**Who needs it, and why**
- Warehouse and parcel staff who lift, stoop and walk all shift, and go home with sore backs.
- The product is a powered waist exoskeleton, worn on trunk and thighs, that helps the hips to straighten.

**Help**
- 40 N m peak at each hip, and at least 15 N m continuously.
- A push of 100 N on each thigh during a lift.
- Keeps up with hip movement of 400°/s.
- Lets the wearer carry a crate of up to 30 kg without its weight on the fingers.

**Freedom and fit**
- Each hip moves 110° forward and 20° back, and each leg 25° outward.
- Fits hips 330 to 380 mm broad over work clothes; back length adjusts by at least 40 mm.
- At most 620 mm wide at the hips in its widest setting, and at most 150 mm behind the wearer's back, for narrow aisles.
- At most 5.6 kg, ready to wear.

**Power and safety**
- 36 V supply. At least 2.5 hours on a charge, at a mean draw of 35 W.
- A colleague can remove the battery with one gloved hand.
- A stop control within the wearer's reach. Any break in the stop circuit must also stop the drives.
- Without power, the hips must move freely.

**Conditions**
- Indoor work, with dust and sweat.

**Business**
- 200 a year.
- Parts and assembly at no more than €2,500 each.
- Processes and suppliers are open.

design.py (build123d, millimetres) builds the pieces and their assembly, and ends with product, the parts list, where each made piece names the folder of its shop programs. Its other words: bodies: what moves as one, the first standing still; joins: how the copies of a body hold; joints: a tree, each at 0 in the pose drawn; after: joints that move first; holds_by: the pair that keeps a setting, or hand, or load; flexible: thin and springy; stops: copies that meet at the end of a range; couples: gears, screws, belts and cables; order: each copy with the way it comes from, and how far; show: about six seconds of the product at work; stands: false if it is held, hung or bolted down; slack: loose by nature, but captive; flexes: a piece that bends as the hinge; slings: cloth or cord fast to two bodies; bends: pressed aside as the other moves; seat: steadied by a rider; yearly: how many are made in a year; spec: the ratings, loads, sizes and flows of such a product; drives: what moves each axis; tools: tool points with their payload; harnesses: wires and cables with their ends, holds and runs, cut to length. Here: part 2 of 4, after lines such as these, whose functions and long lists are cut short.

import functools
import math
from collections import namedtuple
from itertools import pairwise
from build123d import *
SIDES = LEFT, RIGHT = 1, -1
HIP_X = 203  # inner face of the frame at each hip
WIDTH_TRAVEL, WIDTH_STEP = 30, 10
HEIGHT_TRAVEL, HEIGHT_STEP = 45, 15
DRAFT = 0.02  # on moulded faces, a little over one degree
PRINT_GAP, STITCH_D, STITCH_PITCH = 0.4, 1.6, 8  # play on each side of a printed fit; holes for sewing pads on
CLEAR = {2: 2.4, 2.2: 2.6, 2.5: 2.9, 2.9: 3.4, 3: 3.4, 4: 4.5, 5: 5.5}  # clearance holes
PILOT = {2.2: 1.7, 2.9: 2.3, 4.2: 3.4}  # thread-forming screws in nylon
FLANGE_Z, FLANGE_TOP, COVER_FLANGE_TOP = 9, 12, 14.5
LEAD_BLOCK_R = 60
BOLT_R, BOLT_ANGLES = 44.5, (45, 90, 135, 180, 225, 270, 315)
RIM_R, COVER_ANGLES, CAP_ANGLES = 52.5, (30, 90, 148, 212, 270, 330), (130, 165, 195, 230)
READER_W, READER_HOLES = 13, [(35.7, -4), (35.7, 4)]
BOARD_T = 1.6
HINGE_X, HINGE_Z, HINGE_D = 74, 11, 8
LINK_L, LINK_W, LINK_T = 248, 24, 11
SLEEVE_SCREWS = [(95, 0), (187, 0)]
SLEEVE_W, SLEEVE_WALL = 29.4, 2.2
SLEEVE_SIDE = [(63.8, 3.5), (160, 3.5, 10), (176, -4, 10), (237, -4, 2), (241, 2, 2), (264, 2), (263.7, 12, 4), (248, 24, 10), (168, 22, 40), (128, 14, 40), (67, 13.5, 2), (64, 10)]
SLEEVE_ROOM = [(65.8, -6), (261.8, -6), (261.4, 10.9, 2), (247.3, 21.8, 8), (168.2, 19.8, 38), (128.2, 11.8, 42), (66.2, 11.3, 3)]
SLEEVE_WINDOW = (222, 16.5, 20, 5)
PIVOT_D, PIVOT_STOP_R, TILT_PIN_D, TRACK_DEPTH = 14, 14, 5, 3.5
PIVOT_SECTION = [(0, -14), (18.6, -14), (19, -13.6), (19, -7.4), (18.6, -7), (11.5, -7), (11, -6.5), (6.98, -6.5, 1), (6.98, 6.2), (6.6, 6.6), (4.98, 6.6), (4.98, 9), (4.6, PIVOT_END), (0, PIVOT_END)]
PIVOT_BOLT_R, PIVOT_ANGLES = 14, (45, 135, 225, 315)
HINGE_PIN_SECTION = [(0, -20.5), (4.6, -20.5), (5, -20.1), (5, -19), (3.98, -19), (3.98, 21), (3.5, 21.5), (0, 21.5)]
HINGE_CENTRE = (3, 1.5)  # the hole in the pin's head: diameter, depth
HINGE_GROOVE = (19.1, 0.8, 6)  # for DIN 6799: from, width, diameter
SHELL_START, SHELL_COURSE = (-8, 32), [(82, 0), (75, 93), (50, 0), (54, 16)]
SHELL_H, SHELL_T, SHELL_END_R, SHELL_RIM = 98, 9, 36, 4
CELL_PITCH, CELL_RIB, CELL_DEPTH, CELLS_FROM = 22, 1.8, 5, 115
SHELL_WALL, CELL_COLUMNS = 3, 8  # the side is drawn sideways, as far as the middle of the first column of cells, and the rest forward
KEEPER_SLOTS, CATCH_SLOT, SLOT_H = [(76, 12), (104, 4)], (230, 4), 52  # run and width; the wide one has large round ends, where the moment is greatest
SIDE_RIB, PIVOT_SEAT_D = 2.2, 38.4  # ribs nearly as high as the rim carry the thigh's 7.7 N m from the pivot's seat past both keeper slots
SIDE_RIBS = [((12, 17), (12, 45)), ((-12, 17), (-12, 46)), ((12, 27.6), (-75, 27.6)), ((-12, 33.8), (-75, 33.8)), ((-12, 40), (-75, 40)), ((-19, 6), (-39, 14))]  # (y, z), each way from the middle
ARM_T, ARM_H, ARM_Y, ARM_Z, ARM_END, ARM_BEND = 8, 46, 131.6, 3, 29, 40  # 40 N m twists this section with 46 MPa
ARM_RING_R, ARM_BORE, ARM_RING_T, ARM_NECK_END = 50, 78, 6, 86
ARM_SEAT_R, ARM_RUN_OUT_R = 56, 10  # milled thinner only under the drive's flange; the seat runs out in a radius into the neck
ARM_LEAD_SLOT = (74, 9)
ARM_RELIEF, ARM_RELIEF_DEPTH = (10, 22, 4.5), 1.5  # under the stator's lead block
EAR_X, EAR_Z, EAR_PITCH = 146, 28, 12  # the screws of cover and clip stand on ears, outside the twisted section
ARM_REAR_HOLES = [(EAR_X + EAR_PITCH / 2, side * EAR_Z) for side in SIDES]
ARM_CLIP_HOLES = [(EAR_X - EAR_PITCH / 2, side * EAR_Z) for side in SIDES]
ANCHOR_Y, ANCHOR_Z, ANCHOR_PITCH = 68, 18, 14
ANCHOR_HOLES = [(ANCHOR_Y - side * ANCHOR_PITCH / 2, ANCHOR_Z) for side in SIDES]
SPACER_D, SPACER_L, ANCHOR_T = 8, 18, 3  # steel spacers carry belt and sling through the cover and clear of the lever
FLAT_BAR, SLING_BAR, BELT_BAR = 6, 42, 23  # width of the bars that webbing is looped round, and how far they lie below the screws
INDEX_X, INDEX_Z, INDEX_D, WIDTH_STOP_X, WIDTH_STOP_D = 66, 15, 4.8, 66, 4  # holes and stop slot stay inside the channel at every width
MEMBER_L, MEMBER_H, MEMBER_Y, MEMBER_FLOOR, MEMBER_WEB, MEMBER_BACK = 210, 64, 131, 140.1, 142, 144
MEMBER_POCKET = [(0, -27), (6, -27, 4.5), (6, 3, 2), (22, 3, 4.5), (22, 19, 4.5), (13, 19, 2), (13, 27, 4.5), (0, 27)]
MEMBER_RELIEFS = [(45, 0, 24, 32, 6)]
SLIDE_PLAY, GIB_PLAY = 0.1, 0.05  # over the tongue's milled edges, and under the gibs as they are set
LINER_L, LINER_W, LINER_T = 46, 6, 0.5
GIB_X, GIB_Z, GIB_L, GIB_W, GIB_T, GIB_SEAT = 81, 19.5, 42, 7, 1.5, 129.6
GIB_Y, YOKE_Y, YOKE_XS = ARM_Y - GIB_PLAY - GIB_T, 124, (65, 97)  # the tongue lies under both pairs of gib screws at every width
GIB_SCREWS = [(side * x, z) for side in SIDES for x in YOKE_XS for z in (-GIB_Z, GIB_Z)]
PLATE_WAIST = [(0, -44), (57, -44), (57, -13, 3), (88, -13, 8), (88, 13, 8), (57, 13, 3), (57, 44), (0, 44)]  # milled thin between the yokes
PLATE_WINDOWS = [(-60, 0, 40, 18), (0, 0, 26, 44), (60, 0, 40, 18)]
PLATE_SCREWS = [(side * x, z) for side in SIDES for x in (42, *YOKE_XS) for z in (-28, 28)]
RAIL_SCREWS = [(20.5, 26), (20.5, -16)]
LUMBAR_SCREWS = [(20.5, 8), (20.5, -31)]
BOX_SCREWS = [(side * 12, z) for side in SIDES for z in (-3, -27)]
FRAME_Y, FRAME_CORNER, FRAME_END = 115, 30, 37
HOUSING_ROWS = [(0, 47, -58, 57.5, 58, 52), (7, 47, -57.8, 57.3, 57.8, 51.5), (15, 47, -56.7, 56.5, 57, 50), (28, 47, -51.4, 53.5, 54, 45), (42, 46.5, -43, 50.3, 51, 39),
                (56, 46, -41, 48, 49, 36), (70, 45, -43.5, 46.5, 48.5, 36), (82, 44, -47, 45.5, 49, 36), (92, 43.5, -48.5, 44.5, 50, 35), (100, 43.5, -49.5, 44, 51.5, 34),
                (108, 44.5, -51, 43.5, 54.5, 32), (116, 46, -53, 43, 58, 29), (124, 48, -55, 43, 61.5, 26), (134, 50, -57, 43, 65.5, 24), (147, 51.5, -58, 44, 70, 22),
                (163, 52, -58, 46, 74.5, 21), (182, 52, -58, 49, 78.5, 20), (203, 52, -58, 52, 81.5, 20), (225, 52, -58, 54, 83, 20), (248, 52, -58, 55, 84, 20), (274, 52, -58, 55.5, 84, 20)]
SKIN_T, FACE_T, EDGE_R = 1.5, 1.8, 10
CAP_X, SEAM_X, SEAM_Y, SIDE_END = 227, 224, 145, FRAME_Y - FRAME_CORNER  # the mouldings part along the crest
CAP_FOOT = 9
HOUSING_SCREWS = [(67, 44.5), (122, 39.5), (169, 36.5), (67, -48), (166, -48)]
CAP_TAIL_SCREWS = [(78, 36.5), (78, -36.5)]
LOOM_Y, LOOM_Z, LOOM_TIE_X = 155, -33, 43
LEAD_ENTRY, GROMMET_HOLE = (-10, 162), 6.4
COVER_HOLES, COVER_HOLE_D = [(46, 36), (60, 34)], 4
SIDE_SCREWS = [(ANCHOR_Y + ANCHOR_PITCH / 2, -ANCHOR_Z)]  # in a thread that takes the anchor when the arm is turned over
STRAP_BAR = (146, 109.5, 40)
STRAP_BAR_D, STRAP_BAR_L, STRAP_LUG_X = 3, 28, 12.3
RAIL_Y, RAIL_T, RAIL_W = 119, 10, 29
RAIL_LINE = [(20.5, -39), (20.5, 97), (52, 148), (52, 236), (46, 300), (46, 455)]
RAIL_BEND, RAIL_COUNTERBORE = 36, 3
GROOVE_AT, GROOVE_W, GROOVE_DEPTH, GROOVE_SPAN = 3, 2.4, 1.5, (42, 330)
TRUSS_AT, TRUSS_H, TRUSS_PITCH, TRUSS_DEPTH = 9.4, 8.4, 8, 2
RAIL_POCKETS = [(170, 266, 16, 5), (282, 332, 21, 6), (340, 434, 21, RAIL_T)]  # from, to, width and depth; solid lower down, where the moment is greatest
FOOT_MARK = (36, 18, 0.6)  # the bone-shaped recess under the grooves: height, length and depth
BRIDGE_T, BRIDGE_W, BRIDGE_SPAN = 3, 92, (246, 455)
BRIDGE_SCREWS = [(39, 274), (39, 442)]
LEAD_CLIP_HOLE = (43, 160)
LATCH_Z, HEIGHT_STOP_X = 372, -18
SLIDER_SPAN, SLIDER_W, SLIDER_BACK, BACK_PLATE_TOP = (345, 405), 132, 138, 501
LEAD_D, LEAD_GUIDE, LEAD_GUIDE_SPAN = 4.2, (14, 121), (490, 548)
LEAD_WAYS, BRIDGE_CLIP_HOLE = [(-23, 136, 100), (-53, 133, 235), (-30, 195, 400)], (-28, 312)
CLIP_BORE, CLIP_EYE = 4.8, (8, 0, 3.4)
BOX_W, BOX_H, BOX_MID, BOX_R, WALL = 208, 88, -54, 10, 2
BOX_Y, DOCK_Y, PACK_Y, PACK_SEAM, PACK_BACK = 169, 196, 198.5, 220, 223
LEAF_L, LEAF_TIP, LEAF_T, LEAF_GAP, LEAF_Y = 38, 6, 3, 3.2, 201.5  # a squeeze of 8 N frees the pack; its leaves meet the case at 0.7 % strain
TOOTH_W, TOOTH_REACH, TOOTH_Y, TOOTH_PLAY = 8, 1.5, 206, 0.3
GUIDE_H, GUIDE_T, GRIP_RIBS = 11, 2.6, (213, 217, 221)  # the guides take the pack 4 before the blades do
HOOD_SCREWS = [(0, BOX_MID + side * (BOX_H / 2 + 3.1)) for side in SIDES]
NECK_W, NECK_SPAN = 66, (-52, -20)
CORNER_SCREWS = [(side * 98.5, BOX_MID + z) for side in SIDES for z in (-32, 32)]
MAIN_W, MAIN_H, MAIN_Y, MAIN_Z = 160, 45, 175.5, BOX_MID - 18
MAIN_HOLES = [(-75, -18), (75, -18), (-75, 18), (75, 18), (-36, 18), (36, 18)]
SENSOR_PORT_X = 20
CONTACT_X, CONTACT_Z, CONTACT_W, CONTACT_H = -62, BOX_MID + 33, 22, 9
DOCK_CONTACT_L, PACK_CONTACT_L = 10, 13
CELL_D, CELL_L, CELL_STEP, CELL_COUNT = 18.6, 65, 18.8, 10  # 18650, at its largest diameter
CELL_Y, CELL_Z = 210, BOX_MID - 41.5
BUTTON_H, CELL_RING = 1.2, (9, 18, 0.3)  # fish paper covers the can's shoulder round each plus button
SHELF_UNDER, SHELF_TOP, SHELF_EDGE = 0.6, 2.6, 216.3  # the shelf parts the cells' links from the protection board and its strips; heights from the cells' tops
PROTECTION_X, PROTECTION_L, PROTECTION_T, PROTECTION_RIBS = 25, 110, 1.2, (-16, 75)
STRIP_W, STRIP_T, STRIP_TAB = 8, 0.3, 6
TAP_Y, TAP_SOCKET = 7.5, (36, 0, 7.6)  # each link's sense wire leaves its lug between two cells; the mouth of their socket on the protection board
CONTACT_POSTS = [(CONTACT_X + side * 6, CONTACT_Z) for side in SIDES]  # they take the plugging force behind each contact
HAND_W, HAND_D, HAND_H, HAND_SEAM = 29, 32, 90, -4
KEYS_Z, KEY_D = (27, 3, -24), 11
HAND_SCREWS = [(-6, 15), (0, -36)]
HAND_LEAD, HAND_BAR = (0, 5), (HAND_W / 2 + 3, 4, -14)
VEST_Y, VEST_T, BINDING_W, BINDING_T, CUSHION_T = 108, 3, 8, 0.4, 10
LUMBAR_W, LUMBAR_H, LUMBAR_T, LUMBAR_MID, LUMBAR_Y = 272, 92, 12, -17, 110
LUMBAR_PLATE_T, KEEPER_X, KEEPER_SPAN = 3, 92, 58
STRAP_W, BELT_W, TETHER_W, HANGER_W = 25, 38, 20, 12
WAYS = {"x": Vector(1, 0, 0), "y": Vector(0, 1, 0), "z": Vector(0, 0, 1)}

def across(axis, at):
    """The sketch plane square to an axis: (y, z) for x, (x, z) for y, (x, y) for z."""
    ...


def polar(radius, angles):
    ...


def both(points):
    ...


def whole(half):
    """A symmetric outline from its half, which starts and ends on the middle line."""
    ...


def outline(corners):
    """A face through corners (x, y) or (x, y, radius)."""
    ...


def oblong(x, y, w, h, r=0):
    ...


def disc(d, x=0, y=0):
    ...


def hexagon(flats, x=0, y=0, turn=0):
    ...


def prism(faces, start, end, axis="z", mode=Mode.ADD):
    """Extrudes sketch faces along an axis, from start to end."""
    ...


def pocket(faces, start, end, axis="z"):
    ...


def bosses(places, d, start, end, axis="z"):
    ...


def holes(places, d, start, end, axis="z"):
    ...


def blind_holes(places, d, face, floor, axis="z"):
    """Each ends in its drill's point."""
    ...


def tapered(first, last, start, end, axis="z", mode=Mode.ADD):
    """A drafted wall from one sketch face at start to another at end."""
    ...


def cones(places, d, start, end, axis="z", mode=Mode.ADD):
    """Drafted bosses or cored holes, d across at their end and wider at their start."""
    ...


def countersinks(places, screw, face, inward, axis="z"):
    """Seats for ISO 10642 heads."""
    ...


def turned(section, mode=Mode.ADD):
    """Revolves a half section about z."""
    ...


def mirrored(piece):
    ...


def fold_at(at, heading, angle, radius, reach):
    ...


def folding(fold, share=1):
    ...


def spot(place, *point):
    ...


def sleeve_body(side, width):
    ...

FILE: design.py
def make_link_sleeve():
    half = LINK_T / 2
    with BuildPart() as room:
        add(sleeve_body(SLEEVE_ROOM, SLEEVE_W - 2 * SLEEVE_WALL))
        cones(SLEEVE_SCREWS, 9.4, 30, half, mode=Mode.SUBTRACT)
    with BuildPart() as sleeve:
        add(sleeve_body(SLEEVE_SIDE, SLEEVE_W))
        add(room.part, mode=Mode.SUBTRACT)
        pocket(oblong(SLEEVE_SIDE[0][0], 0, 8, SLEEVE_W - 2 * SLEEVE_WALL - 0.4), -half, half)
        pocket(oblong(*SLEEVE_WINDOW, 2.4), -SLEEVE_W, SLEEVE_W, "y")
        holes(SLEEVE_SCREWS, CLEAR[3], half, 30)
        cones(SLEEVE_SCREWS, 6.4, 30, half + 3, mode=Mode.SUBTRACT)
    return sleeve.part


def make_hinge_pin():
    (start, width, floor), head = HINGE_GROOVE, HINGE_PIN_SECTION[0][1]
    with BuildPart() as pin:
        turned(HINGE_PIN_SECTION)
        pocket(disc(2 * HINGE_D) - disc(floor), start, start + width)
        blind_holes([(0, 0)], HINGE_CENTRE[0], head, head + HINGE_CENTRE[1])
    return pin.part


def make_shell_pivot():
    with BuildPart() as pivot:
        turned(PIVOT_SECTION)
        holes([(0, 0)], 6, -20, 20)
        holes(polar(PIVOT_BOLT_R, PIVOT_ANGLES), 4, -20, 0)
        holes([(-PIVOT_STOP_R, 0)], TILT_PIN_D, -20, 0)
    return pivot.part


SHELL_L = sum(length for length, _ in SHELL_COURSE)


def on_shell(run):
    """A frame on the shell's outer face, that far from its rear tip: x along the shell, y across, z out."""
    place = Plane(SHELL_START, (0, -1, 0), (1, 0, 0)).location
    for length, turn in SHELL_COURSE:
        step = min(run, length)
        if turn:
            place = place * folding(fold_at((0, 0), 0, -turn, length / math.radians(turn), 0), step / length)
        place, run = place * Pos(step, 0), run - step
    return place * Pos(run, 0)


def drawn(run, sideways):
    """A frame on the shell's outer face whose z points the way that the mould's steel leaves."""
    return Plane(on_shell(run).position, *(((0, -1, 0), (1, 0, 0)) if sideways else ((-1, 0, 0), (0, -1, 0)))).location


def along_shell(section):
    """Sweeps a section (across, out) along the shell."""
    run = 0
    with BuildPart() as sweep:
        for length, turn in SHELL_COURSE:
            place = Plane(on_shell(run))
            face = place.location * (Plane.YZ * outline(section))
            add(Solid.revolve(face, turn, Axis(place.origin - place.z_dir * length / math.radians(turn), place.y_dir)) if turn else Solid.extrude(face, place.x_dir * length))
            run += length
    return sweep.part


def shell_blank(inset, floor, top, lean):
    """The shell's outline, inset, between two levels; its edge leans in by so much for each millimetre outward."""
    def edge(level):
        return inset + lean * (level + SHELL_T)

    with BuildPart() as waste:
        prism(oblong(SHELL_END_R / 2, 0, 2 * SHELL_END_R, SHELL_H + 10), -24, 8)
        tapered(*(oblong(SHELL_END_R / 2 - 61, 0, 120 - 2 * edge(z), SHELL_H + 1 - 2 * edge(z), SHELL_END_R - edge(z)) for z in (-24, 8)), -24, 8, mode=Mode.SUBTRACT)
    with BuildPart() as blank:
        low, high = SHELL_H / 2 - edge(floor), SHELL_H / 2 - edge(top)
        add(along_shell([(-low, floor), (low, floor), (high, top), (-high, top)]))
        add([drawn(SHELL_END_R / 2, True) * Rot(0, 0, 180) * waste.part, drawn(SHELL_L - SHELL_END_R / 2 - 4, False) * waste.part], mode=Mode.SUBTRACT)
    return blank.part


def cell_run(column):
    return CELLS_FROM + column * CELL_PITCH * math.sqrt(3) / 2


def shell_cell(column, row, sideways):
    """The steel that forms one cell of the honeycomb."""
    run, way = cell_run(column), Plane(drawn(0, sideways)).z_dir
    floor, rims = Plane(on_shell(run) * Pos(0, 0, SHELL_WALL - SHELL_T)), []
    for rise in (-3, 7):
        corners = [spot(on_shell(run + u), 0, row * CELL_PITCH + v, SHELL_WALL - SHELL_T) for u, v in polar((CELL_PITCH - CELL_RIB + 0.1 * (rise - sideways)) / math.sqrt(3), range(0, 360, 60))]
        rims.append(Wire.make_polygon([p + way * ((rise - floor.to_local_coords(p).Z) / way.dot(floor.z_dir)) for p in corners]))
    return Solid.make_loft(rims, True)


def slot_steel(run, width, wall=0):
    """The steel that forms a strap's slot or, with a wall, the collar round it."""
    grow = (2 * wall + 0.9, 2 * wall) if wall else (-0.2, 0.9)
    ends = [drawn(run, run < CELLS_FROM) * Pos(0, 0, z) * oblong(0, 0, width + g, SLOT_H + g, (width + g) / 2 - 0.15) for z, g in zip((-SHELL_T - 4, 3), grow)]
    return Solid.make_loft([face.outer_wire() for face in ends], True)


def side_ribs():
    crest, root = SHELL_START[0] + 1, SHELL_START[0] - 19
    with BuildPart() as ribs:
        cones([(0, 0)], PIVOT_SEAT_D + 2 * SIDE_RIB, root, crest, "x")
        for a, b in ([Vector(y, side * z) for y, z in rib] for side in SIDES for rib in SIDE_RIBS):
            along = Plane((a + b) / 2, b - a, (0, 0, 1)).location
            tapered(*(along * oblong(0, 0, (b - a).length + 1 + grow, SIDE_RIB + grow) for grow in (2 * DRAFT * (crest - root), 0)), root, crest, "x")
        cones([(0, 0)], PIVOT_SEAT_D - 0.3, crest, root, "x", Mode.SUBTRACT)
    return ribs.part


def thigh_shell_moulding():
    floor, border = SHELL_WALL - SHELL_T, on_shell(KEEPER_SLOTS[1][0]).position.Y - KEEPER_SLOTS[1][1] / 2
    with BuildPart() as cells:
        for column in range(CELL_COLUMNS):
            for sideways in {False, column == 0}:
                add([shell_cell(column, row - 1.5 - column % 2 / 2, sideways) for row in range(4 + column % 2)])
        add(upright([(-40, 40), (-40, border - 1), (0, border - 1), (0, 40)]))
        add(shell_blank(SHELL_RIM, floor, 1, -2 * DRAFT), mode=Mode.INTERSECT)
        add(slot_steel(*CATCH_SLOT, CELL_RIB), mode=Mode.SUBTRACT)
        add(shell_blank(SHELL_RIM - 0.3, floor + CELL_DEPTH, 1, -2 * DRAFT))
        add(upright([(-40, border + 0.4), (-40, border - SIDE_RIB - 1.8), (0, border - SIDE_RIB - 1), (0, border - 0.4)]), mode=Mode.SUBTRACT)
        add(side_ribs(), mode=Mode.SUBTRACT)
        add([slot_steel(*slot, CELL_RIB) for slot in KEEPER_SLOTS], mode=Mode.SUBTRACT)
        add(shell_blank(SHELL_RIM - 0.6, -0.2, 2, -2 * DRAFT))
    with BuildPart() as shell:
        add(shell_blank(0, -SHELL_T, 0, 2 * DRAFT))
        add(cells.part, mode=Mode.SUBTRACT)
        add([slot_steel(*slot) for slot in (*KEEPER_SLOTS, CATCH_SLOT)], mode=Mode.SUBTRACT)
    return shell.part


def make_thigh_shell():
    with BuildPart() as shell:
        add(thigh_shell_moulding())
        holes(polar(PIVOT_BOLT_R, PIVOT_ANGLES), CLEAR[4], -30, 0, "x")
        countersinks(polar(PIVOT_BOLT_R, PIVOT_ANGLES), 4, SHELL_START[0] - SHELL_T, 1, "x")
    return shell.part


def make_bush(bore, outside, length, flange):
    with BuildPart() as bush:
        turned([(bore / 2, 1, 1.5), (flange / 2, 1), (flange / 2, 0), (outside / 2, 0), (outside / 2, 1.6 - length), (outside / 2 - 0.3, 1 - length), (bore / 2, 1 - length)])
    return bush.part


# ---- Waist frame

def member_channels():
    return [oblong(side * (ARM_END + 41), 0, 83, ARM_H + SLIDE_PLAY + 2 * LINER_T, 4.5) for side in SIDES]


def make_cross_member():
    with BuildPart() as member:
        prism(oblong(0, 0, MEMBER_L, MEMBER_H, 3), MEMBER_Y, MEMBER_BACK, "y")
        pocket([*member_channels(), outline(whole(MEMBER_POCKET))], MEMBER_Y, MEMBER_FLOOR, "y")
        pocket([oblong(*relief) for relief in both(MEMBER_RELIEFS)], MEMBER_FLOOR, MEMBER_WEB, "y")
        holes(PLATE_SCREWS, 4, MEMBER_Y, MEMBER_BACK, "y")
        holes(BOX_SCREWS, 4, MEMBER_Y, MEMBER_BACK, "y")
        holes(both(RAIL_SCREWS), 5, MEMBER_Y, MEMBER_BACK, "y")
        holes(both([(WIDTH_STOP_X, 0)]), WIDTH_STOP_D, MEMBER_Y, MEMBER_BACK, "y")
        holes(both([(INDEX_X, INDEX_Z)]), 8, MEMBER_Y, MEMBER_BACK, "y")  # M8x1 for the index plungers
    return member.part


GIBS = both([(GIB_X, GIB_Z), (GIB_X, -GIB_Z)])


def gib_seats():
    return [oblong(*at, GIB_L + 0.3, GIB_W + 0.3, 2.1) for at in GIBS]


def plate_windows():
    return [oblong(*window, 6) for window in PLATE_WINDOWS]


def make_slide_plate():
    """A yoke across each channel's mouth carries the gib screws, which take the hip's torque as 1 kN."""
    with BuildPart() as plate:
        prism(oblong(0, 0, MEMBER_L, MEMBER_H, 3), YOKE_Y, MEMBER_Y, "y")
        pocket(outline(whole(PLATE_WAIST)), YOKE_Y, RAIL_Y + RAIL_T, "y")
        pocket(plate_windows(), YOKE_Y, MEMBER_Y, "y")
        pocket(gib_seats(), GIB_SEAT, MEMBER_Y, "y")
        holes(GIB_SCREWS, 5, YOKE_Y, MEMBER_Y, "y")
        holes(PLATE_SCREWS, CLEAR[4], YOKE_Y, MEMBER_Y, "y")
        holes(both(RAIL_SCREWS), CLEAR[5], YOKE_Y, MEMBER_Y, "y")
    return plate.part


def make_gib():
    """Its PTFE face is set against the tongue by two screws, which are then locked."""
    with BuildPart() as gib:
        prism(oblong(0, 0, GIB_L, GIB_W, 2), 0, GIB_T, "y")
    return gib.part


def make_slide_liner():
    """Bearing foil, folded into a corner of the channel: behind the tongue and over its edge."""
    wall, front = (ARM_H + SLIDE_PLAY) / 2 + LINER_T, MEMBER_FLOOR - ARM_T
    section = [(front, wall), (MEMBER_FLOOR, wall), (MEMBER_FLOOR, wall - LINER_W), (MEMBER_FLOOR - LINER_T, wall - LINER_W), (MEMBER_FLOOR - LINER_T, wall - LINER_T), (front, wall - LINER_T)]
    with BuildPart() as liner:
        prism(outline(section), -LINER_L / 2, LINER_L / 2, "x")
    return liner.part


ARM_X = HIP_X + ARM_Z
ARM_ANCHOR_HOLES = [(y, side * z) for side in SIDES for y, z in ANCHOR_HOLES]
ARM_INDEX_HOLES = [(INDEX_X - step, side * INDEX_Z) for side in SIDES for step in range(0, WIDTH_TRAVEL + 1, WIDTH_STEP)]


def arm_ring():
    """The arm's drive end, as far as its bend."""
    end = ARM_Y - ARM_BEND
    with BuildSketch() as ring:
        Circle(ARM_RING_R)
        edge = [(20, 45), (62, 29, 30), (ARM_NECK_END, ARM_H / 2, 30), (end, ARM_H / 2)]
        add(outline(edge + [(y, -z, *r) for y, z, *r in edge[::-1]]))
        Circle(ARM_BORE / 2 + 0.1, mode=Mode.SUBTRACT)
        add(oblong(ARM_LEAD_SLOT[0] / 2, 0, *ARM_LEAD_SLOT, 3), mode=Mode.SUBTRACT)
        with Locations(polar(RIM_R, CAP_ANGLES)):
            Circle(3.7, mode=Mode.SUBTRACT)
    return ring.face()


def arm_tongue():
    """The arm's sliding end, as far as its bend."""
    end = ARM_X - ARM_BEND
    with BuildSketch() as tongue:
        edge = [(ARM_END, ARM_H / 2, 5), (EAR_X - 16, ARM_H / 2, 6), (EAR_X - 10, EAR_Z + 4, 3), (EAR_X + 10, EAR_Z + 4, 3), (EAR_X + 16, ARM_H / 2, 6), (end, ARM_H / 2)]
        add(outline(edge + [(x, -z, *r) for x, z, *r in edge[::-1]]))
        with Locations((WIDTH_STOP_X - WIDTH_TRAVEL / 2, 0)):
            SlotOverall(WIDTH_TRAVEL + WIDTH_STOP_D + 0.2, WIDTH_STOP_D + 2, mode=Mode.SUBTRACT)
    return tongue.face()


def arm_seat():
    """Half section of the drive's seat, about the hip axis."""
    floor, rim = ARM_X + ARM_RING_T, ARM_SEAT_R + ARM_RUN_OUT_R
    return outline([(floor, 0), (floor, rim, ARM_RUN_OUT_R), (floor + ARM_RUN_OUT_R, rim), (floor + ARM_RUN_OUT_R, 0)])


def arm_relief():
    return oblong(LEAD_BLOCK_R, 0, *ARM_RELIEF)


def make_frame_arm():
    """One piece serves both sides, turned over."""
    with BuildPart() as arm:
        prism(arm_ring(), ARM_X, ARM_X + ARM_T, "x")
        prism(arm_tongue(), ARM_Y, ARM_Y + ARM_T, "y")
        revolve(across("y", ARM_Y - ARM_BEND) * oblong(ARM_X + ARM_T / 2, 0, ARM_T, ARM_H), Axis((ARM_X - ARM_BEND, ARM_Y - ARM_BEND, 0), (0, 0, 1)), 90)
        revolve(arm_seat(), Axis.X, mode=Mode.SUBTRACT)
        pocket(arm_relief(), ARM_X + ARM_T - ARM_RELIEF_DEPTH, ARM_X + ARM_T, "x")
        holes(polar(BOLT_R, BOLT_ANGLES), CLEAR[4], ARM_X, ARM_X + ARM_T, "x")
        countersinks(polar(BOLT_R, BOLT_ANGLES), 4, ARM_X, 1, "x")
        holes(ARM_ANCHOR_HOLES, 4, ARM_X, ARM_X + ARM_T, "x")
        holes(ARM_REAR_HOLES + ARM_CLIP_HOLES, 3, ARM_Y, ARM_Y + ARM_T, "y")
        holes(ARM_INDEX_HOLES, INDEX_D, ARM_Y, ARM_Y + ARM_T, "y")
    return arm.part


def housing_section(row, wall, upper_only=False):
    """One section of the frame housing, or of the room inside its wall."""
    run, depth, bottom, inner_top, top, crown = row
    turn = min(max(run - SIDE_END, 0) / FRAME_CORNER, math.pi / 2)
    place = Pos(HIP_X - FRAME_CORNER, SIDE_END) * Rot(0, 0, math.degrees(turn)) * Pos(FRAME_CORNER, run - SIDE_END - turn * FRAME_CORNER)
    near, far = wall - 1.5, depth - wall
    seam = max(CAP_X - HIP_X, (SEAM_X - HIP_X) * (1 - math.sin(turn)) + (SEAM_Y - FRAME_Y) * math.sin(turn))

    def half(up, edge, height):
        corner, crest = Vector(near, edge - wall), Vector(seam, height - wall)
        knee, outer = crest - Vector(7, 7 * DRAFT), crest + Vector(1, -2 * DRAFT) * (far - seam)
        a, b, c = Vector(near, edge - EDGE_R), corner + (knee - corner).normalized() * (EDGE_R - wall), Vector(far, height - crown)
        curves = (a, (a + corner) / 2, (b + corner) / 2, b), (b, knee, crest), (crest, (crest + outer) / 2, (c + outer) / 2, c)
        return [Edge.make_bezier(*[spot(place, p.X, 0, up * p.Y) for p in curve[::up]]) for curve in curves[::up]]

    upper = half(1, inner_top, top)
    lower = [Edge.make_line(spot(place, far, 0, 0), spot(place, near, 0, 0))] if upper_only else half(-1, -bottom - 0.5, -bottom)
    return Wire([*upper, Edge.make_line(upper[-1] @ 1, lower[0] @ 0), *lower, Edge.make_line(lower[-1] @ 1, upper[0] @ 0)])


@functools.cache
def housing_body(wall=0):
    """The left half of the frame: a dome over the drive that flows back into the rear housing."""
    arm = Solid.make_loft([housing_section(row, wall) for row in HOUSING_ROWS])
    nose = Solid.revolve(Face(housing_section(HOUSING_ROWS[0], wall, True)), 180, Axis.X)
    return arm.fuse(nose, glue=True, tol=1e-4).solid()


def upright(plan):
    """All that lies over and under a plan."""
    return Solid.extrude(Pos(0, 0, -150) * outline(plan), (0, 0, 300))


def waist(depth):
    """The wearer's side of a face that deep in the frame."""
    x, y = HIP_X + depth, FRAME_Y + depth
    return upright([(0, -100), (x, -100), (x, y, FRAME_CORNER + depth), (0, y)])


def outboard(x):
    return upright([(x + 245 * DRAFT, SEAM_Y - 245), (300, SEAM_Y - 245), (300, SEAM_Y + 50), (x + 50 * DRAFT, SEAM_Y + 50), (x, SEAM_Y)])


def side_zone():
    return upright([(CAP_X - 100, -100), (CAP_X + 50, -100), (CAP_X + 50, SIDE_END + 1 - 50 * DRAFT), (CAP_X - 100, SIDE_END + 1 + 100 * DRAFT)])


def front_zone():
    return upright([(0, SIDE_END - 50), (SEAM_X + 50 * DRAFT, SIDE_END - 50), (SEAM_X - (SEAM_Y - SIDE_END) * DRAFT, SEAM_Y, 49), (0, SEAM_Y)])


def cap_zone():
    return upright([(CAP_X, -100), (300, -100), (300, 160), (243, 160), (CAP_X - 22, 110), (CAP_X - 22, SIDE_END + 1 + 22 * DRAFT), (CAP_X, SIDE_END + 1)])


def member_way():
    """The notch in the housing's end wall for the cross member and the loom."""
    return outline([(119, -44, 3), (SEAM_Y, -44.6), (163, -44, 3), (163, 40, 3), (SEAM_Y, 40.6), (119, 40, 3)])


@functools.cache
def housing_room(share=1):
    """What lies more than this share of the wall's thickness inside the housing."""
    with BuildPart() as room:
        add(housing_body(share * SKIN_T))
        add(waist(share * FACE_T), mode=Mode.SUBTRACT)
        add(outboard(FRAME_END + share * SKIN_T), mode=Mode.INTERSECT)
    return room.part

@functools.cache
def housing_shell():
    with BuildPart() as shell:
        add(housing_room(0))
        add(housing_room(), mode=Mode.SUBTRACT)
        pocket(member_way(), FRAME_END - 1, FRAME_END + SKIN_T + 2, "x")
    return shell.part


@functools.cache
def make_left_side_cover():
    rim_screws = polar(RIM_R, CAP_ANGLES)
    with BuildPart() as feet:
        for turn in (Rot(0, 0, a) for a in CAP_ANGLES):
            tapered(turn * oblong(RIM_R + 3, 0, 13, 7.4, 3.4), turn * oblong(RIM_R + 3, 0, 12.6, 7, 3.2), HIP_X, HIP_X + FLANGE_Z, "x")
        cones(CAP_TAIL_SCREWS, 8.8, HIP_X, HIP_X + CAP_FOOT, "x")
        cones(SIDE_SCREWS, 9, HIP_X, ARM_X, "x")
        add(housing_room(0.5), mode=Mode.INTERSECT)
    with BuildPart() as cover:
        add(housing_shell())
        add(side_zone(), mode=Mode.INTERSECT)
        add(cap_zone(), mode=Mode.SUBTRACT)
        add(feet.part)
        holes([(0, 0)], ARM_BORE + 1, HIP_X, ARM_X, "x")
        pocket(oblong(38, 0, 14, READER_W + 1.5, 1), HIP_X, ARM_X, "x")
        holes(COVER_HOLES, COVER_HOLE_D, HIP_X, ARM_X, "x")
        holes(ANCHOR_HOLES, SPACER_D + 1, HIP_X, ARM_X, "x")
        cones(SIDE_SCREWS, CLEAR[4], HIP_X, ARM_X, "x", Mode.SUBTRACT)
        holes(rim_screws, CLEAR[2.2], HIP_X, CAP_X, "x")
        cones(rim_screws, 4.6, HIP_X, HIP_X + FLANGE_Z - 2.5, "x", Mode.SUBTRACT)
        holes(CAP_TAIL_SCREWS, CLEAR[2.9], HIP_X, CAP_X, "x")
        cones(CAP_TAIL_SCREWS, 6, HIP_X, HIP_X + CAP_FOOT - 2.5, "x", Mode.SUBTRACT)
    return cover.part


def front_cover_moulding():
    bar_x, bar_y, bar_z = STRAP_BAR
    with BuildPart() as towers:
        cones(HOUSING_SCREWS, 8.8, FRAME_Y, SEAM_Y, "y")
        cones(ARM_REAR_HOLES, 9.2, FRAME_Y, ARM_Y, "y")
        add(housing_room(0.5), mode=Mode.INTERSECT)
    with BuildPart() as lugs:
        for x in (bar_x - STRAP_LUG_X, bar_x + STRAP_LUG_X):
            tapered(oblong(x, bar_z - 1, 3.6, 13, 1), oblong(x, bar_z, 3, 8, 1), FRAME_Y + 4, bar_y - 4.5, "y")
        add(housing_room(0.5), mode=Mode.SUBTRACT)
    with BuildPart() as cover:
        add(housing_shell())
        add(front_zone(), mode=Mode.INTERSECT)
        add(side_zone(), mode=Mode.SUBTRACT)
        add([towers.part, lugs.part])
        holes(HOUSING_SCREWS + ARM_REAR_HOLES, CLEAR[3], FRAME_Y, SEAM_Y, "y")
        cones(HOUSING_SCREWS, 6, FRAME_Y, SEAM_Y - 2.5, "y", Mode.SUBTRACT)
        cones(ARM_REAR_HOLES, 6.4, FRAME_Y, ARM_Y - 3, "y", Mode.SUBTRACT)
    return cover.part


@functools.cache
def make_left_front_cover():
    bar_x, *bar = STRAP_BAR
    with BuildPart() as cover:
        add(front_cover_moulding())
        holes([bar], STRAP_BAR_D - 0.1, bar_x - 20, bar_x + 20, "x")
    return cover.part


@functools.cache
def make_left_rear_housing():
    with BuildPart() as pillars:
        cones(HOUSING_SCREWS, 5.8, BOX_Y, SEAM_Y, "y")
        add(housing_room(0.5), mode=Mode.INTERSECT)
        cones(HOUSING_SCREWS, 1.55, SEAM_Y, BOX_Y, "y", Mode.SUBTRACT)
    with BuildPart() as housing:
        add(housing_shell())
        for zone in (side_zone(), front_zone(), cap_zone()):
            add(zone, mode=Mode.SUBTRACT)
        add(pillars.part)
        pocket(oblong(FRAME_END, INDEX_Z, 2 * (INDEX_X - FRAME_END + 15), 30, 14.9), MEMBER_BACK, BOX_Y, "y")  # finger notch round the plunger
    return housing.part


@functools.cache
def make_left_cap():
    rim_screws, foot = polar(RIM_R, CAP_ANGLES), HIP_X + COVER_FLANGE_TOP
    with BuildPart() as pillars:
        bosses(rim_screws, 5.6, foot, foot + 40, "x")
        bosses(CAP_TAIL_SCREWS, 6.6, HIP_X + CAP_FOOT, foot + 40, "x")
        add(housing_room(0.5), mode=Mode.INTERSECT)
    with BuildPart() as cap:
        add(housing_shell())
        add(cap_zone(), mode=Mode.INTERSECT)
        add(front_zone(), mode=Mode.SUBTRACT)
        add(pillars.part)
        holes(rim_screws, PILOT[2.2], foot, foot + 9, "x")
        holes(CAP_TAIL_SCREWS, PILOT[2.9], HIP_X + CAP_FOOT, HIP_X + CAP_FOOT + 9, "x")
    return cap.part


def make_right_side_cover():
    return mirrored(make_left_side_cover())


def make_right_front_cover():
    return mirrored(make_left_front_cover())


def make_right_rear_housing():
    return mirrored(make_left_rear_housing())


def make_right_cap():
    return mirrored(make_left_cap())


def strap_slot(bar, strap):
    return oblong(bar - 2.5, 0, 4, strap + 2, 1)


def make_anchor_plate():
    """x points down; the seat sling hangs from its bar."""
    end, half = SLING_BAR + FLAT_BAR - 0.5, STRAP_W / 2 + 5
    with BuildPart() as plate:
        prism(outline([(-7, -14, 6), (end, -half, 4), (end, half, 4), (-7, 14, 6)]), 0, ANCHOR_T)
        pocket([strap_slot(SLING_BAR, STRAP_W), oblong(20, 0, 26, 19, 5)], 0, ANCHOR_T)
        holes([(0, side * ANCHOR_PITCH / 2) for side in SIDES], CLEAR[4], 0, ANCHOR_T)
    return plate.part


def make_belt_lug():
    """Swivels on the front spacer, so that the belt pulls square on its bar, open or closed."""
    half = BELT_W / 2 + 5
    edge = [(-7.5, 7.5, 7), (BELT_BAR - 11, 7.5, 4), (BELT_BAR - 8, half, 3), (BELT_BAR + FLAT_BAR - 0.5, half, 3)]
    with BuildPart() as lug:
        prism(outline(edge + [(x, -y, r) for x, y, r in edge[::-1]]), -ANCHOR_T / 2, ANCHOR_T / 2)
        pocket([strap_slot(BELT_BAR, BELT_W), disc(SPACER_D + 0.4)], -ANCHOR_T, ANCHOR_T)
    return lug.part


def make_lumbar_plate():
    """The pad's elastic keepers slip over its ends and settle in the notches."""
    with BuildPart() as plate:
        prism(oblong(0, LUMBAR_MID, LUMBAR_W - 36, LUMBAR_H - 22, 12), LUMBAR_Y, LUMBAR_Y + LUMBAR_PLATE_T, "y")
        pocket([oblong(x, LUMBAR_MID, 30, height, 8) for x, height in both([(56, 26), (94, 34)])], LUMBAR_Y, RAIL_Y, "y")
        pocket([oblong(x, z, TETHER_W + 2, 20, 1) for x, z in both([(KEEPER_X, LUMBAR_MID + side * (KEEPER_SPAN / 2 + 10)) for side in SIDES])], LUMBAR_Y, RAIL_Y, "y")
        bosses(both(LUMBAR_SCREWS), 12, LUMBAR_Y, RAIL_Y, "y")
        holes(both(LUMBAR_SCREWS), CLEAR[4], LUMBAR_Y, RAIL_Y, "y")
        countersinks(both(LUMBAR_SCREWS), 4, LUMBAR_Y, 1, "y")
    return plate.part


def make_plunger_body():
    with BuildPart() as body:
        turned([(0, 0), (4, 0), (4, -14.4), (3.4, -15), (0, -15)])
        prism(hexagon(10), 0, 5)
        holes([(0, 0)], 4.06, -15, 5)
    return body.part


def make_plunger_pin():
    with BuildPart() as pin:
        turned([(0, -19), (1.7, -19), (2, -18.7), (2, 5.3), (5.6, 5.3), (5.2, 12, 4), (9.6, 16, 2), (8, 22.3, 4), (0, 22.3)])
    return pin.part


def make_cable_clip():
    """A nylon P-clip: the screw at the origin, the cable along y."""
    with BuildPart() as clip:
        prism(oblong(2, 0, 12, 8, 2), 0, 2)
        bosses([CLIP_EYE[::2]], CLIP_BORE + 2, -4, 4, "y")
        holes([CLIP_EYE[::2]], CLIP_BORE, -4, 4, "y")
        holes([(0, 0)], CLEAR[3], 0, 2)
    return clip.part


# ---- Spine

def rail_x(z):
    return next(a[0] + (b[0] - a[0]) * (z - a[1]) / (b[1] - a[1]) for a, b in pairwise(RAIL_LINE) if z <= b[1])


def rail_strip(middle, width, span, end_radius):
    """A strip that follows the rail's line between two heights."""
    line = [Vector(rail_x(span[0]), span[0]), *(Vector(p) for p in RAIL_LINE if span[0] < p[1] < span[1]), Vector(rail_x(span[1]), span[1])]
    ways, edges = [(b - a).normalized() for a, b in pairwise(line)], []
    for out in (middle + width / 2, middle - width / 2):
        edges.append([])
        for here, a, b in zip(line, ways[:1] + ways, ways + ways[-1:]):
            corner = here + (a + b).cross(WAYS["z"]) * (out / (1 + a.dot(b)))
            edges[-1].append((corner.X, corner.Y, end_radius if a is b else RAIL_BEND + math.copysign(1, a.cross(b).Z) * out))
    return outline(edges[0] + edges[1][::-1])


def truss_places():
    """(x, z, turn) of the triangular pockets along both edges of a rail."""
    places = []
    for a, b in pairwise(Vector(p) for p in RAIL_LINE):
        way, count = (b - a).normalized(), int(((b - a).length - 8) / TRUSS_PITCH)
        for side in SIDES:
            for k in range(count):
                at = (a + b) / 2 + way * TRUSS_PITCH * (k - (count - 1) / 2) + way.cross(WAYS["z"]) * side * TRUSS_AT
                if GROOVE_SPAN[0] < at.Y < GROOVE_SPAN[1] and all((at - Vector(p)).length > 8 for p in (LEAD_CLIP_HOLE, BRIDGE_SCREWS[0])):
                    places.append((at.X, at.Y, math.degrees(math.atan2(way.Y, way.X)) + 180 * ((k + (side < 0)) % 2)))
    return places


TRUSS_CELL = [(-6, 0.7 - TRUSS_H / 2, 1.1), (6, 0.7 - TRUSS_H / 2, 1.1), (0, 0.3 + TRUSS_H / 2, 1.1)]


def truss_cells():
    return [Pos(x, z) * Rot(0, 0, turn) * outline(TRUSS_CELL) for x, z, turn in truss_places()]


def rail_grooves():
    return [rail_strip(side * GROOVE_AT, GROOVE_W, GROOVE_SPAN, 1.1) for side in SIDES]


def rail_pockets():
    return [(rail_strip(0, width, span, 6), depth) for *span, width, depth in RAIL_POCKETS]


def foot_mark():
    z, length, _ = FOOT_MARK
    end = [(length / 2 - 6, -1.3, 2), (length / 2, -4, 1.5), (length / 2, 4, 1.5), (length / 2 - 6, 1.3, 2)]
    return Pos(rail_x(z), z) * outline(end + [(-x, -y, r) for x, y, r in end])


@functools.cache
def make_left_spine_rail():
    back = RAIL_Y + RAIL_T
    with BuildPart() as rail:
        prism(rail_strip(0, RAIL_W, (RAIL_LINE[0][1], RAIL_LINE[-1][1]), 4), RAIL_Y, back, "y")
        pocket(rail_grooves(), RAIL_Y, RAIL_Y + GROOVE_DEPTH, "y")
        pocket(truss_cells(), RAIL_Y, RAIL_Y + TRUSS_DEPTH, "y")
        pocket(foot_mark(), RAIL_Y, RAIL_Y + FOOT_MARK[2], "y")
        for face, depth in rail_pockets():
            pocket(face, back - depth, back, "y")
        holes(RAIL_SCREWS, CLEAR[5], RAIL_Y, back, "y")
        holes(LUMBAR_SCREWS, 4, RAIL_Y, back, "y")
        holes(BRIDGE_SCREWS + [LEAD_CLIP_HOLE], CLEAR[3], RAIL_Y, back, "y")
        holes(BRIDGE_SCREWS + [LEAD_CLIP_HOLE], 6.4, RAIL_Y, RAIL_Y + RAIL_COUNTERBORE, "y")
    return rail.part


def make_right_spine_rail():
    return mirrored(make_left_spine_rail())


HEIGHT_HOLES = [(0, LATCH_Z + step) for step in range(0, HEIGHT_TRAVEL + 1, HEIGHT_STEP)]
BRIDGE_THREADS = both(BRIDGE_SCREWS) + [BRIDGE_CLIP_HOLE]


def make_rail_bridge():
    (low, high), front = BRIDGE_SPAN, RAIL_Y + RAIL_T
    with BuildPart() as bridge:
        with BuildSketch(across("y", front + BRIDGE_T)):
            add(oblong(0, (low + high) / 2, BRIDGE_W, high - low, 4))
            add(outline([(-26, low + 12.5, 1.5), (26, low + 12.5, 1.5), (23, low + 25, 3), (-23, low + 25, 3)]), mode=Mode.SUBTRACT)
            add([hexagon(7, x, low + 6.2) for x in range(-22, 23, 11)] + [hexagon(6, x + 5.5, low - 1.5) for x in range(-22, 22, 11)], mode=Mode.SUBTRACT)
            add([disc(5, 0, low + 32), oblong(0, 338, 38, 40, 6), oblong(14, 402, 12, 70, 5)], mode=Mode.SUBTRACT)
            add([oblong(side * BRIDGE_W / 2, 378, 36, 108, 8) for side in SIDES], mode=Mode.SUBTRACT)
            add(oblong(HEIGHT_STOP_X, LATCH_Z + HEIGHT_TRAVEL / 2, 5.6, HEIGHT_TRAVEL + 4.4, 2), mode=Mode.SUBTRACT)
        extrude(amount=BRIDGE_T)
        holes(HEIGHT_HOLES, INDEX_D, front, front + BRIDGE_T, "y")
        holes(BRIDGE_THREADS, 3, front, front + BRIDGE_T, "y")
    return bridge.part


LATCH_NUT, LATCH_BOSS, LATCH_Y = (RAIL_Y + RAIL_T + BRIDGE_T + depth for depth in (4.6, 9.5, 15.4))


def make_back_plate():
    """The slider's side walls run on upward as ribs, which carry the vest's pull."""
    (low, high), face = SLIDER_SPAN, VEST_Y + VEST_T / 2
    rail_way = RAIL_LINE[-1][0] + RAIL_W / 2 + PRINT_GAP
    stitches = [(x, BACK_PLATE_TOP - 3) for x in range(26, 60, STITCH_PITCH)] + [(SLIDER_W / 2 + 4, z) for z in range(378, BACK_PLATE_TOP - 5, STITCH_PITCH)]
    with BuildPart() as plate:
        prism(outline(whole([(0, low - 8), (58, low - 8, 14), (86, 395, 60), (94, BACK_PLATE_TOP, 24), (0, BACK_PLATE_TOP)])), face, face + 3, "y")
        pocket([oblong(*window) for window in both([(31, 448, 46, 72, 10), (79, 452, 10, 60, 4)])], face, face + 3, "y")
        prism([oblong(0, (high + BACK_PLATE_TOP) / 2 - 6, 3, BACK_PLATE_TOP - high), oblong(0, BACK_PLATE_TOP - 8, SLIDER_W, 4)], face, RAIL_Y - 0.5, "y")
        for side in SIDES:
            rib = outline([(face + 1, high - 4), (SLIDER_BACK, high - 4), (SLIDER_BACK, high + 10), (RAIL_Y, BACK_PLATE_TOP - 6), (face + 1, BACK_PLATE_TOP - 6)])
            prism(rib, side * rail_way, side * SLIDER_W / 2, "x")
        prism(oblong(0, (face + SLIDER_BACK + 1) / 2, SLIDER_W, SLIDER_BACK - face - 1, 2), low, high)
        bosses([(0, LATCH_Z)], 22, SLIDER_BACK - 1, LATCH_BOSS, "y")
        bosses([(HEIGHT_STOP_X, LATCH_Z)], 11, SLIDER_BACK - 1, LATCH_BOSS, "y")
        prism(oblong(LEAD_GUIDE[0], LEAD_GUIDE[1] - 2, 14, 18, 6), LEAD_GUIDE_SPAN[0] - 3, BACK_PLATE_TOP)
        pocket([oblong(0, RAIL_Y + RAIL_T / 2, 2 * rail_way, RAIL_T + 2 * PRINT_GAP)], low - 1, high + 1)
        pocket([oblong(0, RAIL_Y + RAIL_T, BRIDGE_W + 1.4, 2 * (BRIDGE_T + PRINT_GAP))], low - 1, high + 1)
        pocket([oblong(0, RAIL_Y - 4, 56, 8)] + [oblong(side * 44, RAIL_Y - 5.5, 24, 4) for side in SIDES], low - 1, high - 5)
        pocket([oblong(side * 38, (low + high) / 2, 22, 34, 6) for side in SIDES], RAIL_Y, SLIDER_BACK, "y")
        holes([(0, LATCH_Z)], 8.5, RAIL_Y, LATCH_BOSS, "y")
        pocket(hexagon(13.5, 0, LATCH_Z), RAIL_Y, LATCH_NUT, "y")
        holes([(HEIGHT_STOP_X, LATCH_Z)], PILOT[4.2], RAIL_Y, LATCH_BOSS, "y")
        holes([LEAD_GUIDE], 9.4, LEAD_GUIDE_SPAN[0], BACK_PLATE_TOP)
        holes([LEAD_GUIDE], LEAD_D + 1.5, high + 40, BACK_PLATE_TOP)
        holes(both(stitches), STITCH_D, face, face + 3, "y")
    return plate.part


def make_lead_guide():
    length, bore = LEAD_GUIDE_SPAN[1] - LEAD_GUIDE_SPAN[0], CLIP_BORE / 2
    with BuildPart() as guide:
        turned([(bore, 0), (4.5, 0), (4.5, length - 18), (3.8, length - 17), (4.5, length - 16), (4.5, length - 6), (3.3, length), (bore, length)])
    return guide.part


def make_grommet():
    """Its groove takes a wall from z = 0 down."""
    bore, groove = LEAD_D / 2, GROMMET_HOLE / 2
    with BuildPart() as grommet:
        turned([(bore, -WALL - 1.2), (groove + 0.8, -WALL - 1.2, 0.6), (groove + 0.8, -WALL), (groove, -WALL), (groove, 0), (groove + 1, 0), (groove + 1, 1.5, 0.8), (bore, 1.5)])
    return grommet.part


# ---- Waist box and battery

def box_face(inset=0):
    return oblong(0, BOX_MID, BOX_W - 2 * inset, BOX_H - 2 * inset, BOX_R - inset)


MAIN_BOSSES = [(-x, MAIN_Z + z) for x, z in MAIN_HOLES]


def make_waist_box():
    low, high = NECK_SPAN
    with BuildPart() as box:
        prism(box_face(), BOX_Y, DOCK_Y, "y")
        fillet(box.faces().sort_by(Axis.Y)[0].edges(), 2)
        prism(oblong(0, (low + high) / 2, NECK_W, high - low, 5), MEMBER_BACK, BOX_Y + WALL, "y")
        prism(oblong(0, high + 10, 46, 32, 5), MEMBER_BACK, MEMBER_BACK + 4, "y")
        for side in SIDES:  # gussets from the neck to the box's top and bottom walls
            prism(outline([(MEMBER_BACK + 1, high - 1), (BOX_Y + WALL, high - 1), (BOX_Y + WALL, BOX_MID + BOX_H / 2), (MEMBER_BACK + 1, high + 22)]), side * 18, side * 21, "x")
            prism(outline([(MEMBER_BACK + 4, low + 1), (BOX_Y + WALL, low + 1), (BOX_Y + WALL, BOX_MID - BOX_H / 2), (BOX_Y - 2, BOX_MID - BOX_H / 2)]), side * 25, side * 28, "x")
        pocket(box_face(WALL), BOX_Y + WALL, DOCK_Y, "y")
        pocket(oblong(0, (low + high) / 2, NECK_W - 5, high - low - 5, 3), MEMBER_BACK + 4, DOCK_Y, "y")
        bosses(CORNER_SCREWS, 8, BOX_Y + WALL, DOCK_Y - 2.5, "y")
        bosses(CONTACT_POSTS, 5, BOX_Y + WALL, PACK_Y - DOCK_CONTACT_L, "y")
        bosses(MAIN_BOSSES, 6.4, BOX_Y + WALL, MAIN_Y, "y")
        bosses(HOOD_SCREWS, 8, DOCK_Y - 14, DOCK_Y, "y")
        holes(CORNER_SCREWS + HOOD_SCREWS, PILOT[2.9], DOCK_Y - 12, DOCK_Y, "y")
        holes(CORNER_SCREWS, 9, DOCK_Y - 2.5, DOCK_Y, "y")
        holes(MAIN_BOSSES, PILOT[2.2], BOX_Y + 1, MAIN_Y, "y")
        holes(BOX_SCREWS, CLEAR[4], MEMBER_BACK, MEMBER_BACK + 4, "y")
        pocket(oblong(LOOM_Y, LOOM_Z, 13, 13, 4), -NECK_W, NECK_W, "x")
        for side in SIDES:  # tongues for the looms' ties
            prism(oblong(LOOM_Y, LOOM_Z - 7.5, 6, 2), side * (NECK_W / 2 - 1), side * (LOOM_TIE_X + 5), "x")
        holes([LEAD_ENTRY], GROMMET_HOLE, high - 4, high)
        holes([LEAD_ENTRY], 10, high - 4, high - WALL)
        pocket(oblong(SENSOR_PORT_X, MAIN_Y + 4, 10, 7, 1), BOX_MID - BOX_H / 2, BOX_MID - BOX_H / 2 + 3)
    return box.part


LEAF_TOP = BOX_H / 2 + LEAF_GAP + LEAF_T


def above_and_below(corners):
    """An outline (x or y, height from the box's middle) on the pack's top, and the same under its bottom."""
    return [outline([(c[0], BOX_MID + side * c[1], *c[2:]) for c in corners]) for side in SIDES]


def make_battery_dock():
    """Closes the waist box. Flared guides lead the pack onto the blades, and the teeth of its two leaves spring into the windows of two hoods."""
    width, height, hood, mouth = BOX_W + 2 * PRINT_GAP, BOX_H + 2 * PRINT_GAP, 2 * (LEAF_TOP + PRINT_GAP), PACK_Y + GUIDE_H
    with BuildPart() as dock:
        prism(box_face(), DOCK_Y, PACK_Y, "y")
        prism([oblong(side * 70, BOX_MID, 30, height + 2 * GUIDE_T, 2) for side in SIDES] + [oblong(0, BOX_MID, 26, hood + 2 * GUIDE_T, 2)], DOCK_Y, mouth, "y")
        prism(oblong(0, BOX_MID, width + 2 * GUIDE_T, 30, 2), DOCK_Y, mouth, "y")
        for w, h in ((width, height), (30, hood)):
            pocket(oblong(0, BOX_MID, w, h), PACK_Y, mouth, "y")
            tapered(oblong(0, BOX_MID, w, h), oblong(0, BOX_MID, w + 1.6, h + 1.6), mouth - 1.5, mouth, "y", Mode.SUBTRACT)
        pocket(oblong(0, TOOTH_Y + TOOTH_PLAY - 2.5, TOOTH_W + 3 * PRINT_GAP, 5), BOX_MID - BOX_H, BOX_MID + BOX_H)
        pocket([oblong(52, BOX_MID, 80, 76, 6), oblong(-52, BOX_MID - 8, 80, 60, 6)], DOCK_Y, DOCK_Y + 1, "y")
        bosses(CORNER_SCREWS, 8.6, DOCK_Y - 2.5, DOCK_Y, "y")
        holes(CORNER_SCREWS + HOOD_SCREWS, CLEAR[2.9], DOCK_Y - 3, PACK_Y, "y")
        holes(CORNER_SCREWS, 6, DOCK_Y - 0.3, PACK_Y, "y")
        pocket(oblong(CONTACT_X, CONTACT_Z, CONTACT_W + 0.6, CONTACT_H + 0.6), DOCK_Y, PACK_Y, "y")
    return dock.part


CELL_XS = [CELL_STEP * (k - (CELL_COUNT - 1) / 2) for k in range(CELL_COUNT)]


def make_battery_case():
    """Thumb and fingers of one hand squeeze its two ribbed leaves, and draw the pack off by them. The protection board slides in between a shelf and two ribs."""
    tops, ceiling, crest = CELL_Z + CELL_L, BOX_MID + BOX_H / 2 - WALL, LEAF_TOP + PRINT_GAP + TOOTH_REACH
    leaf = [(-LEAF_L - 12, BOX_H / 2), (-LEAF_L, BOX_H / 2), (-LEAF_L, LEAF_TOP - LEAF_T, 1.5), (LEAF_TIP, LEAF_TOP - LEAF_T), (LEAF_TIP, LEAF_TOP, 1.5), (-LEAF_L - 6, LEAF_TOP, 4)]
    with BuildPart() as case:
        prism(box_face(), PACK_Y, PACK_SEAM, "y")
        chamfer(case.faces().sort_by(Axis.Y)[0].edges(), 1)
        pocket(box_face(WALL), PACK_Y + WALL, PACK_SEAM, "y")
        for z in (CELL_Z + 12, CELL_Z + CELL_L - 14):  # cradles for the cells
            prism(oblong(0, PACK_Y + 4, BOX_W - 3, 6).cut(*[disc(CELL_D + 0.1, x, CELL_Y) for x in CELL_XS]), z, z + 3)
        prism(oblong(0, tops + (SHELF_UNDER + SHELF_TOP) / 2, BOX_W - 3, SHELF_TOP - SHELF_UNDER), PACK_Y + WALL, SHELF_EDGE, "y")
        pocket([oblong(side * (CELL_XS[-1] - STRIP_TAB / 2), CELL_Y + 3, 2, STRIP_W + 7, 0.9) for side in SIDES], tops, tops + SHELF_TOP)
        for x in PROTECTION_RIBS:
            prism(oblong(x, PACK_Y + 5, 2, 8), tops + SHELF_TOP + PROTECTION_T + PRINT_GAP, ceiling)
        prism([oblong(PROTECTION_X + side * (PROTECTION_L / 2 + PRINT_GAP + 1), PACK_Y + 4, 2, 5) for side in SIDES], tops + SHELF_TOP, tops + SHELF_TOP + 3)  # end stops
        prism(above_and_below(leaf), LEAF_Y, PACK_BACK, "y")
        pocket(box_face(-PRINT_GAP), PACK_SEAM, PACK_BACK, "y")
        prism(above_and_below([(LEAF_Y, LEAF_TOP), (TOOTH_Y - 1, crest), (TOOTH_Y, crest), (TOOTH_Y, LEAF_TOP)]), -TOOTH_W / 2, TOOTH_W / 2, "x")
        bosses([(y, BOX_MID + side * LEAF_TOP) for side in SIDES for y in GRIP_RIBS], 2, -TOOTH_W, TOOTH_W / 2, "x")
        bosses(CORNER_SCREWS, 7.6, PACK_Y + WALL, PACK_SEAM - 2, "y")
        holes(CORNER_SCREWS, PILOT[2.9], PACK_SEAM - 12, PACK_SEAM, "y")
        holes(CORNER_SCREWS, 9, PACK_SEAM - 2, PACK_SEAM, "y")
        pocket(oblong(CONTACT_X, CONTACT_Z, CONTACT_W + 0.6, CONTACT_H + 0.6), PACK_Y, PACK_Y + WALL, "y")
    return case.part


def make_battery_lid():
    with BuildPart() as lid:
        prism(box_face(), PACK_SEAM, PACK_BACK, "y")
        fillet(lid.faces().sort_by(Axis.Y)[-1].edges(), 1.5)
        pocket(box_face(WALL), PACK_SEAM, PACK_SEAM + 1, "y")
        bosses(CORNER_SCREWS, 8.6, PACK_SEAM - 2, PACK_SEAM + 1, "y")
        bosses(CONTACT_POSTS, 5, PACK_Y + PACK_CONTACT_L, PACK_SEAM + 1, "y")
        prism([oblong(0, z + 1.5, BOX_W - 24, 3) for z in (CELL_Z + 12, CELL_Z + CELL_L - 14)], CELL_Y + CELL_D / 2 + 0.05, PACK_SEAM + 1, "y")
        holes(CORNER_SCREWS, CLEAR[2.9], PACK_Y, PACK_BACK, "y")
        holes(CORNER_SCREWS, 6, PACK_SEAM + 0.3, PACK_BACK, "y")
        prism([oblong(x, CELL_Z + CELL_L + SHELF_TOP, 6, 2 * PROTECTION_T) for x in CELL_XS[4::4]], SHELF_EDGE + 0.1, PACK_SEAM + 1, "y")  # stops behind the protection board
    return lid.part


def make_main_board():
    with BuildPart() as board:
        prism(oblong(0, 0, MAIN_W, MAIN_H, 3), 0, BOARD_T)
        holes(MAIN_HOLES, 2.7, 0, BOARD_T)
    return board.part


def make_dock_contact():
    """Blade plug; its face lies at y = 0."""
    with BuildPart() as plug:
        prism(oblong(0, 0, CONTACT_W, CONTACT_H), -DOCK_CONTACT_L, 0, "y")
        prism(oblong(0, 0, CONTACT_W + 6, CONTACT_H + 4), -4, DOCK_Y - PACK_Y, "y")
        prism([oblong(side * 5, 0, 0.8, 5) for side in SIDES], 0, 7, "y")
    return plug.part


def make_pack_contact():
    with BuildPart() as socket:
        prism(oblong(0, 0, CONTACT_W, CONTACT_H), 0, PACK_CONTACT_L, "y")
        prism(oblong(0, 0, CONTACT_W + 6, CONTACT_H + 4), WALL, WALL + 1.5, "y")
        pocket([oblong(side * 5, 0, 0.8, 5.4) for side in SIDES], 0, 8, "y")
    return socket.part


def make_cell():
    r = CELL_D / 2
    with BuildPart() as cell:
        turned([(0, 0), (r, 0, 0.5), (r, CELL_L - BUTTON_H, 0.5), (3.3, CELL_L - BUTTON_H), (3.3, CELL_L), (0, CELL_L)])
    return cell.part


def make_cell_link():
    with BuildPart() as link:
        prism(oblong(0, 0, CELL_STEP + 7, 10, 1), 0, 0.2)
        prism(oblong(0, TAP_Y - 1.5, 3, 6, 1), 0, 0.2)
    return link.part


def make_protection_board():
    """The pack's protection board, with the two cranked strips that reach the end cells and a JST ZH socket for the nine taps between them."""
    face = SHELF_TOP + PROTECTION_T
    with BuildPart() as board:
        prism(oblong(PROTECTION_X, -1, PROTECTION_L, 14, 1), SHELF_TOP, face)
        prism([oblong(x, -1, 6.5, 10) for x in (-8, 2, 12, 22, 50, 66)], face, face + 2.8)
        prism(oblong(*TAP_SOCKET[:2], 16.5, 3.5), face, TAP_SOCKET[2])
        for side in SIDES:
            tip, riser, pad = CELL_XS[-1] + STRIP_TAB / 2, CELL_XS[-1] - STRIP_TAB / 2, side * PROTECTION_X + PROTECTION_L / 2 - 3
            strip = [(tip, 0), (tip, STRIP_T), (riser + STRIP_T, STRIP_T), (riser + STRIP_T, SHELF_TOP + STRIP_T), (pad, SHELF_TOP + STRIP_T), (pad, SHELF_TOP), (riser, SHELF_TOP), (riser, 0)]
            prism(outline([(side * x, z) for x, z in strip]), -STRIP_W / 2, STRIP_W / 2, "y")
    return board.part


# ---- Hand controller

def hand_body(inset):
    with BuildPart() as body:
        Box(HAND_W - 2 * inset, HAND_D - 2 * inset, HAND_H - 2 * inset)
        fillet(body.edges().filter_by(Axis.Y), 10 - inset)
        fillet([e for f in body.faces().filter_by(Axis.Y) for e in f.edges()], 5 - inset)
    return body.part


def make_controller_case():
    bar_x, bar_y, bar_z = HAND_BAR
    with BuildPart() as case:
        add(hand_body(0))
        add(hand_body(WALL), mode=Mode.SUBTRACT)
        pocket(oblong(0, 0, 2 * HAND_W, 2 * HAND_H), -HAND_D, HAND_SEAM, "y")
        bosses(HAND_SCREWS, 7, HAND_SEAM, HAND_D / 2 - 1, "y")
        holes(HAND_SCREWS, CLEAR[2.2], HAND_SEAM, HAND_D, "y")
        holes(HAND_SCREWS, 4.7, HAND_SEAM + 2, HAND_D, "y")
        holes([HAND_LEAD], GROMMET_HOLE, HAND_H / 2 - 6, HAND_H)
        prism(oblong(bar_x - 1.2, bar_y, 5.4, HANGER_W + 4, 1), bar_z, bar_z + FLAT_BAR - 0.5)  # bridge for the hanger strap
        pocket(oblong(HAND_W / 2 + 0.75, bar_y, 1.5, HANGER_W + 1), bar_z, bar_z + FLAT_BAR)
    return case.part


def make_controller_lid():
    with BuildPart() as lid:
        add(hand_body(0))
        add(hand_body(WALL), mode=Mode.SUBTRACT)
        pocket(oblong(0, 0, 2 * HAND_W, 2 * HAND_H), HAND_SEAM, HAND_D, "y")
        prism(oblong(0, 0, HAND_W - 12, HAND_H - 14, 5), -HAND_D / 2 - 0.6, 1 - HAND_D / 2, "y")  # raised face round the keys
        bosses(HAND_SCREWS, 5.4, 1 - HAND_D / 2, HAND_SEAM - BOARD_T, "y")
        holes(HAND_SCREWS, PILOT[2.2], WALL - HAND_D / 2, HAND_SEAM, "y")
        holes([(0, z) for z in KEYS_Z], KEY_D + 0.6, -HAND_D, 0, "y")
    return lid.part


KEY_BOARD = (HAND_W - 6, HAND_H - 7, 7)


def make_key_board():
    with BuildPart() as board:
        prism(oblong(0, 0, *KEY_BOARD), 0, BOARD_T)
        holes(HAND_SCREWS, 2.7, 0, BOARD_T)
    return board.part
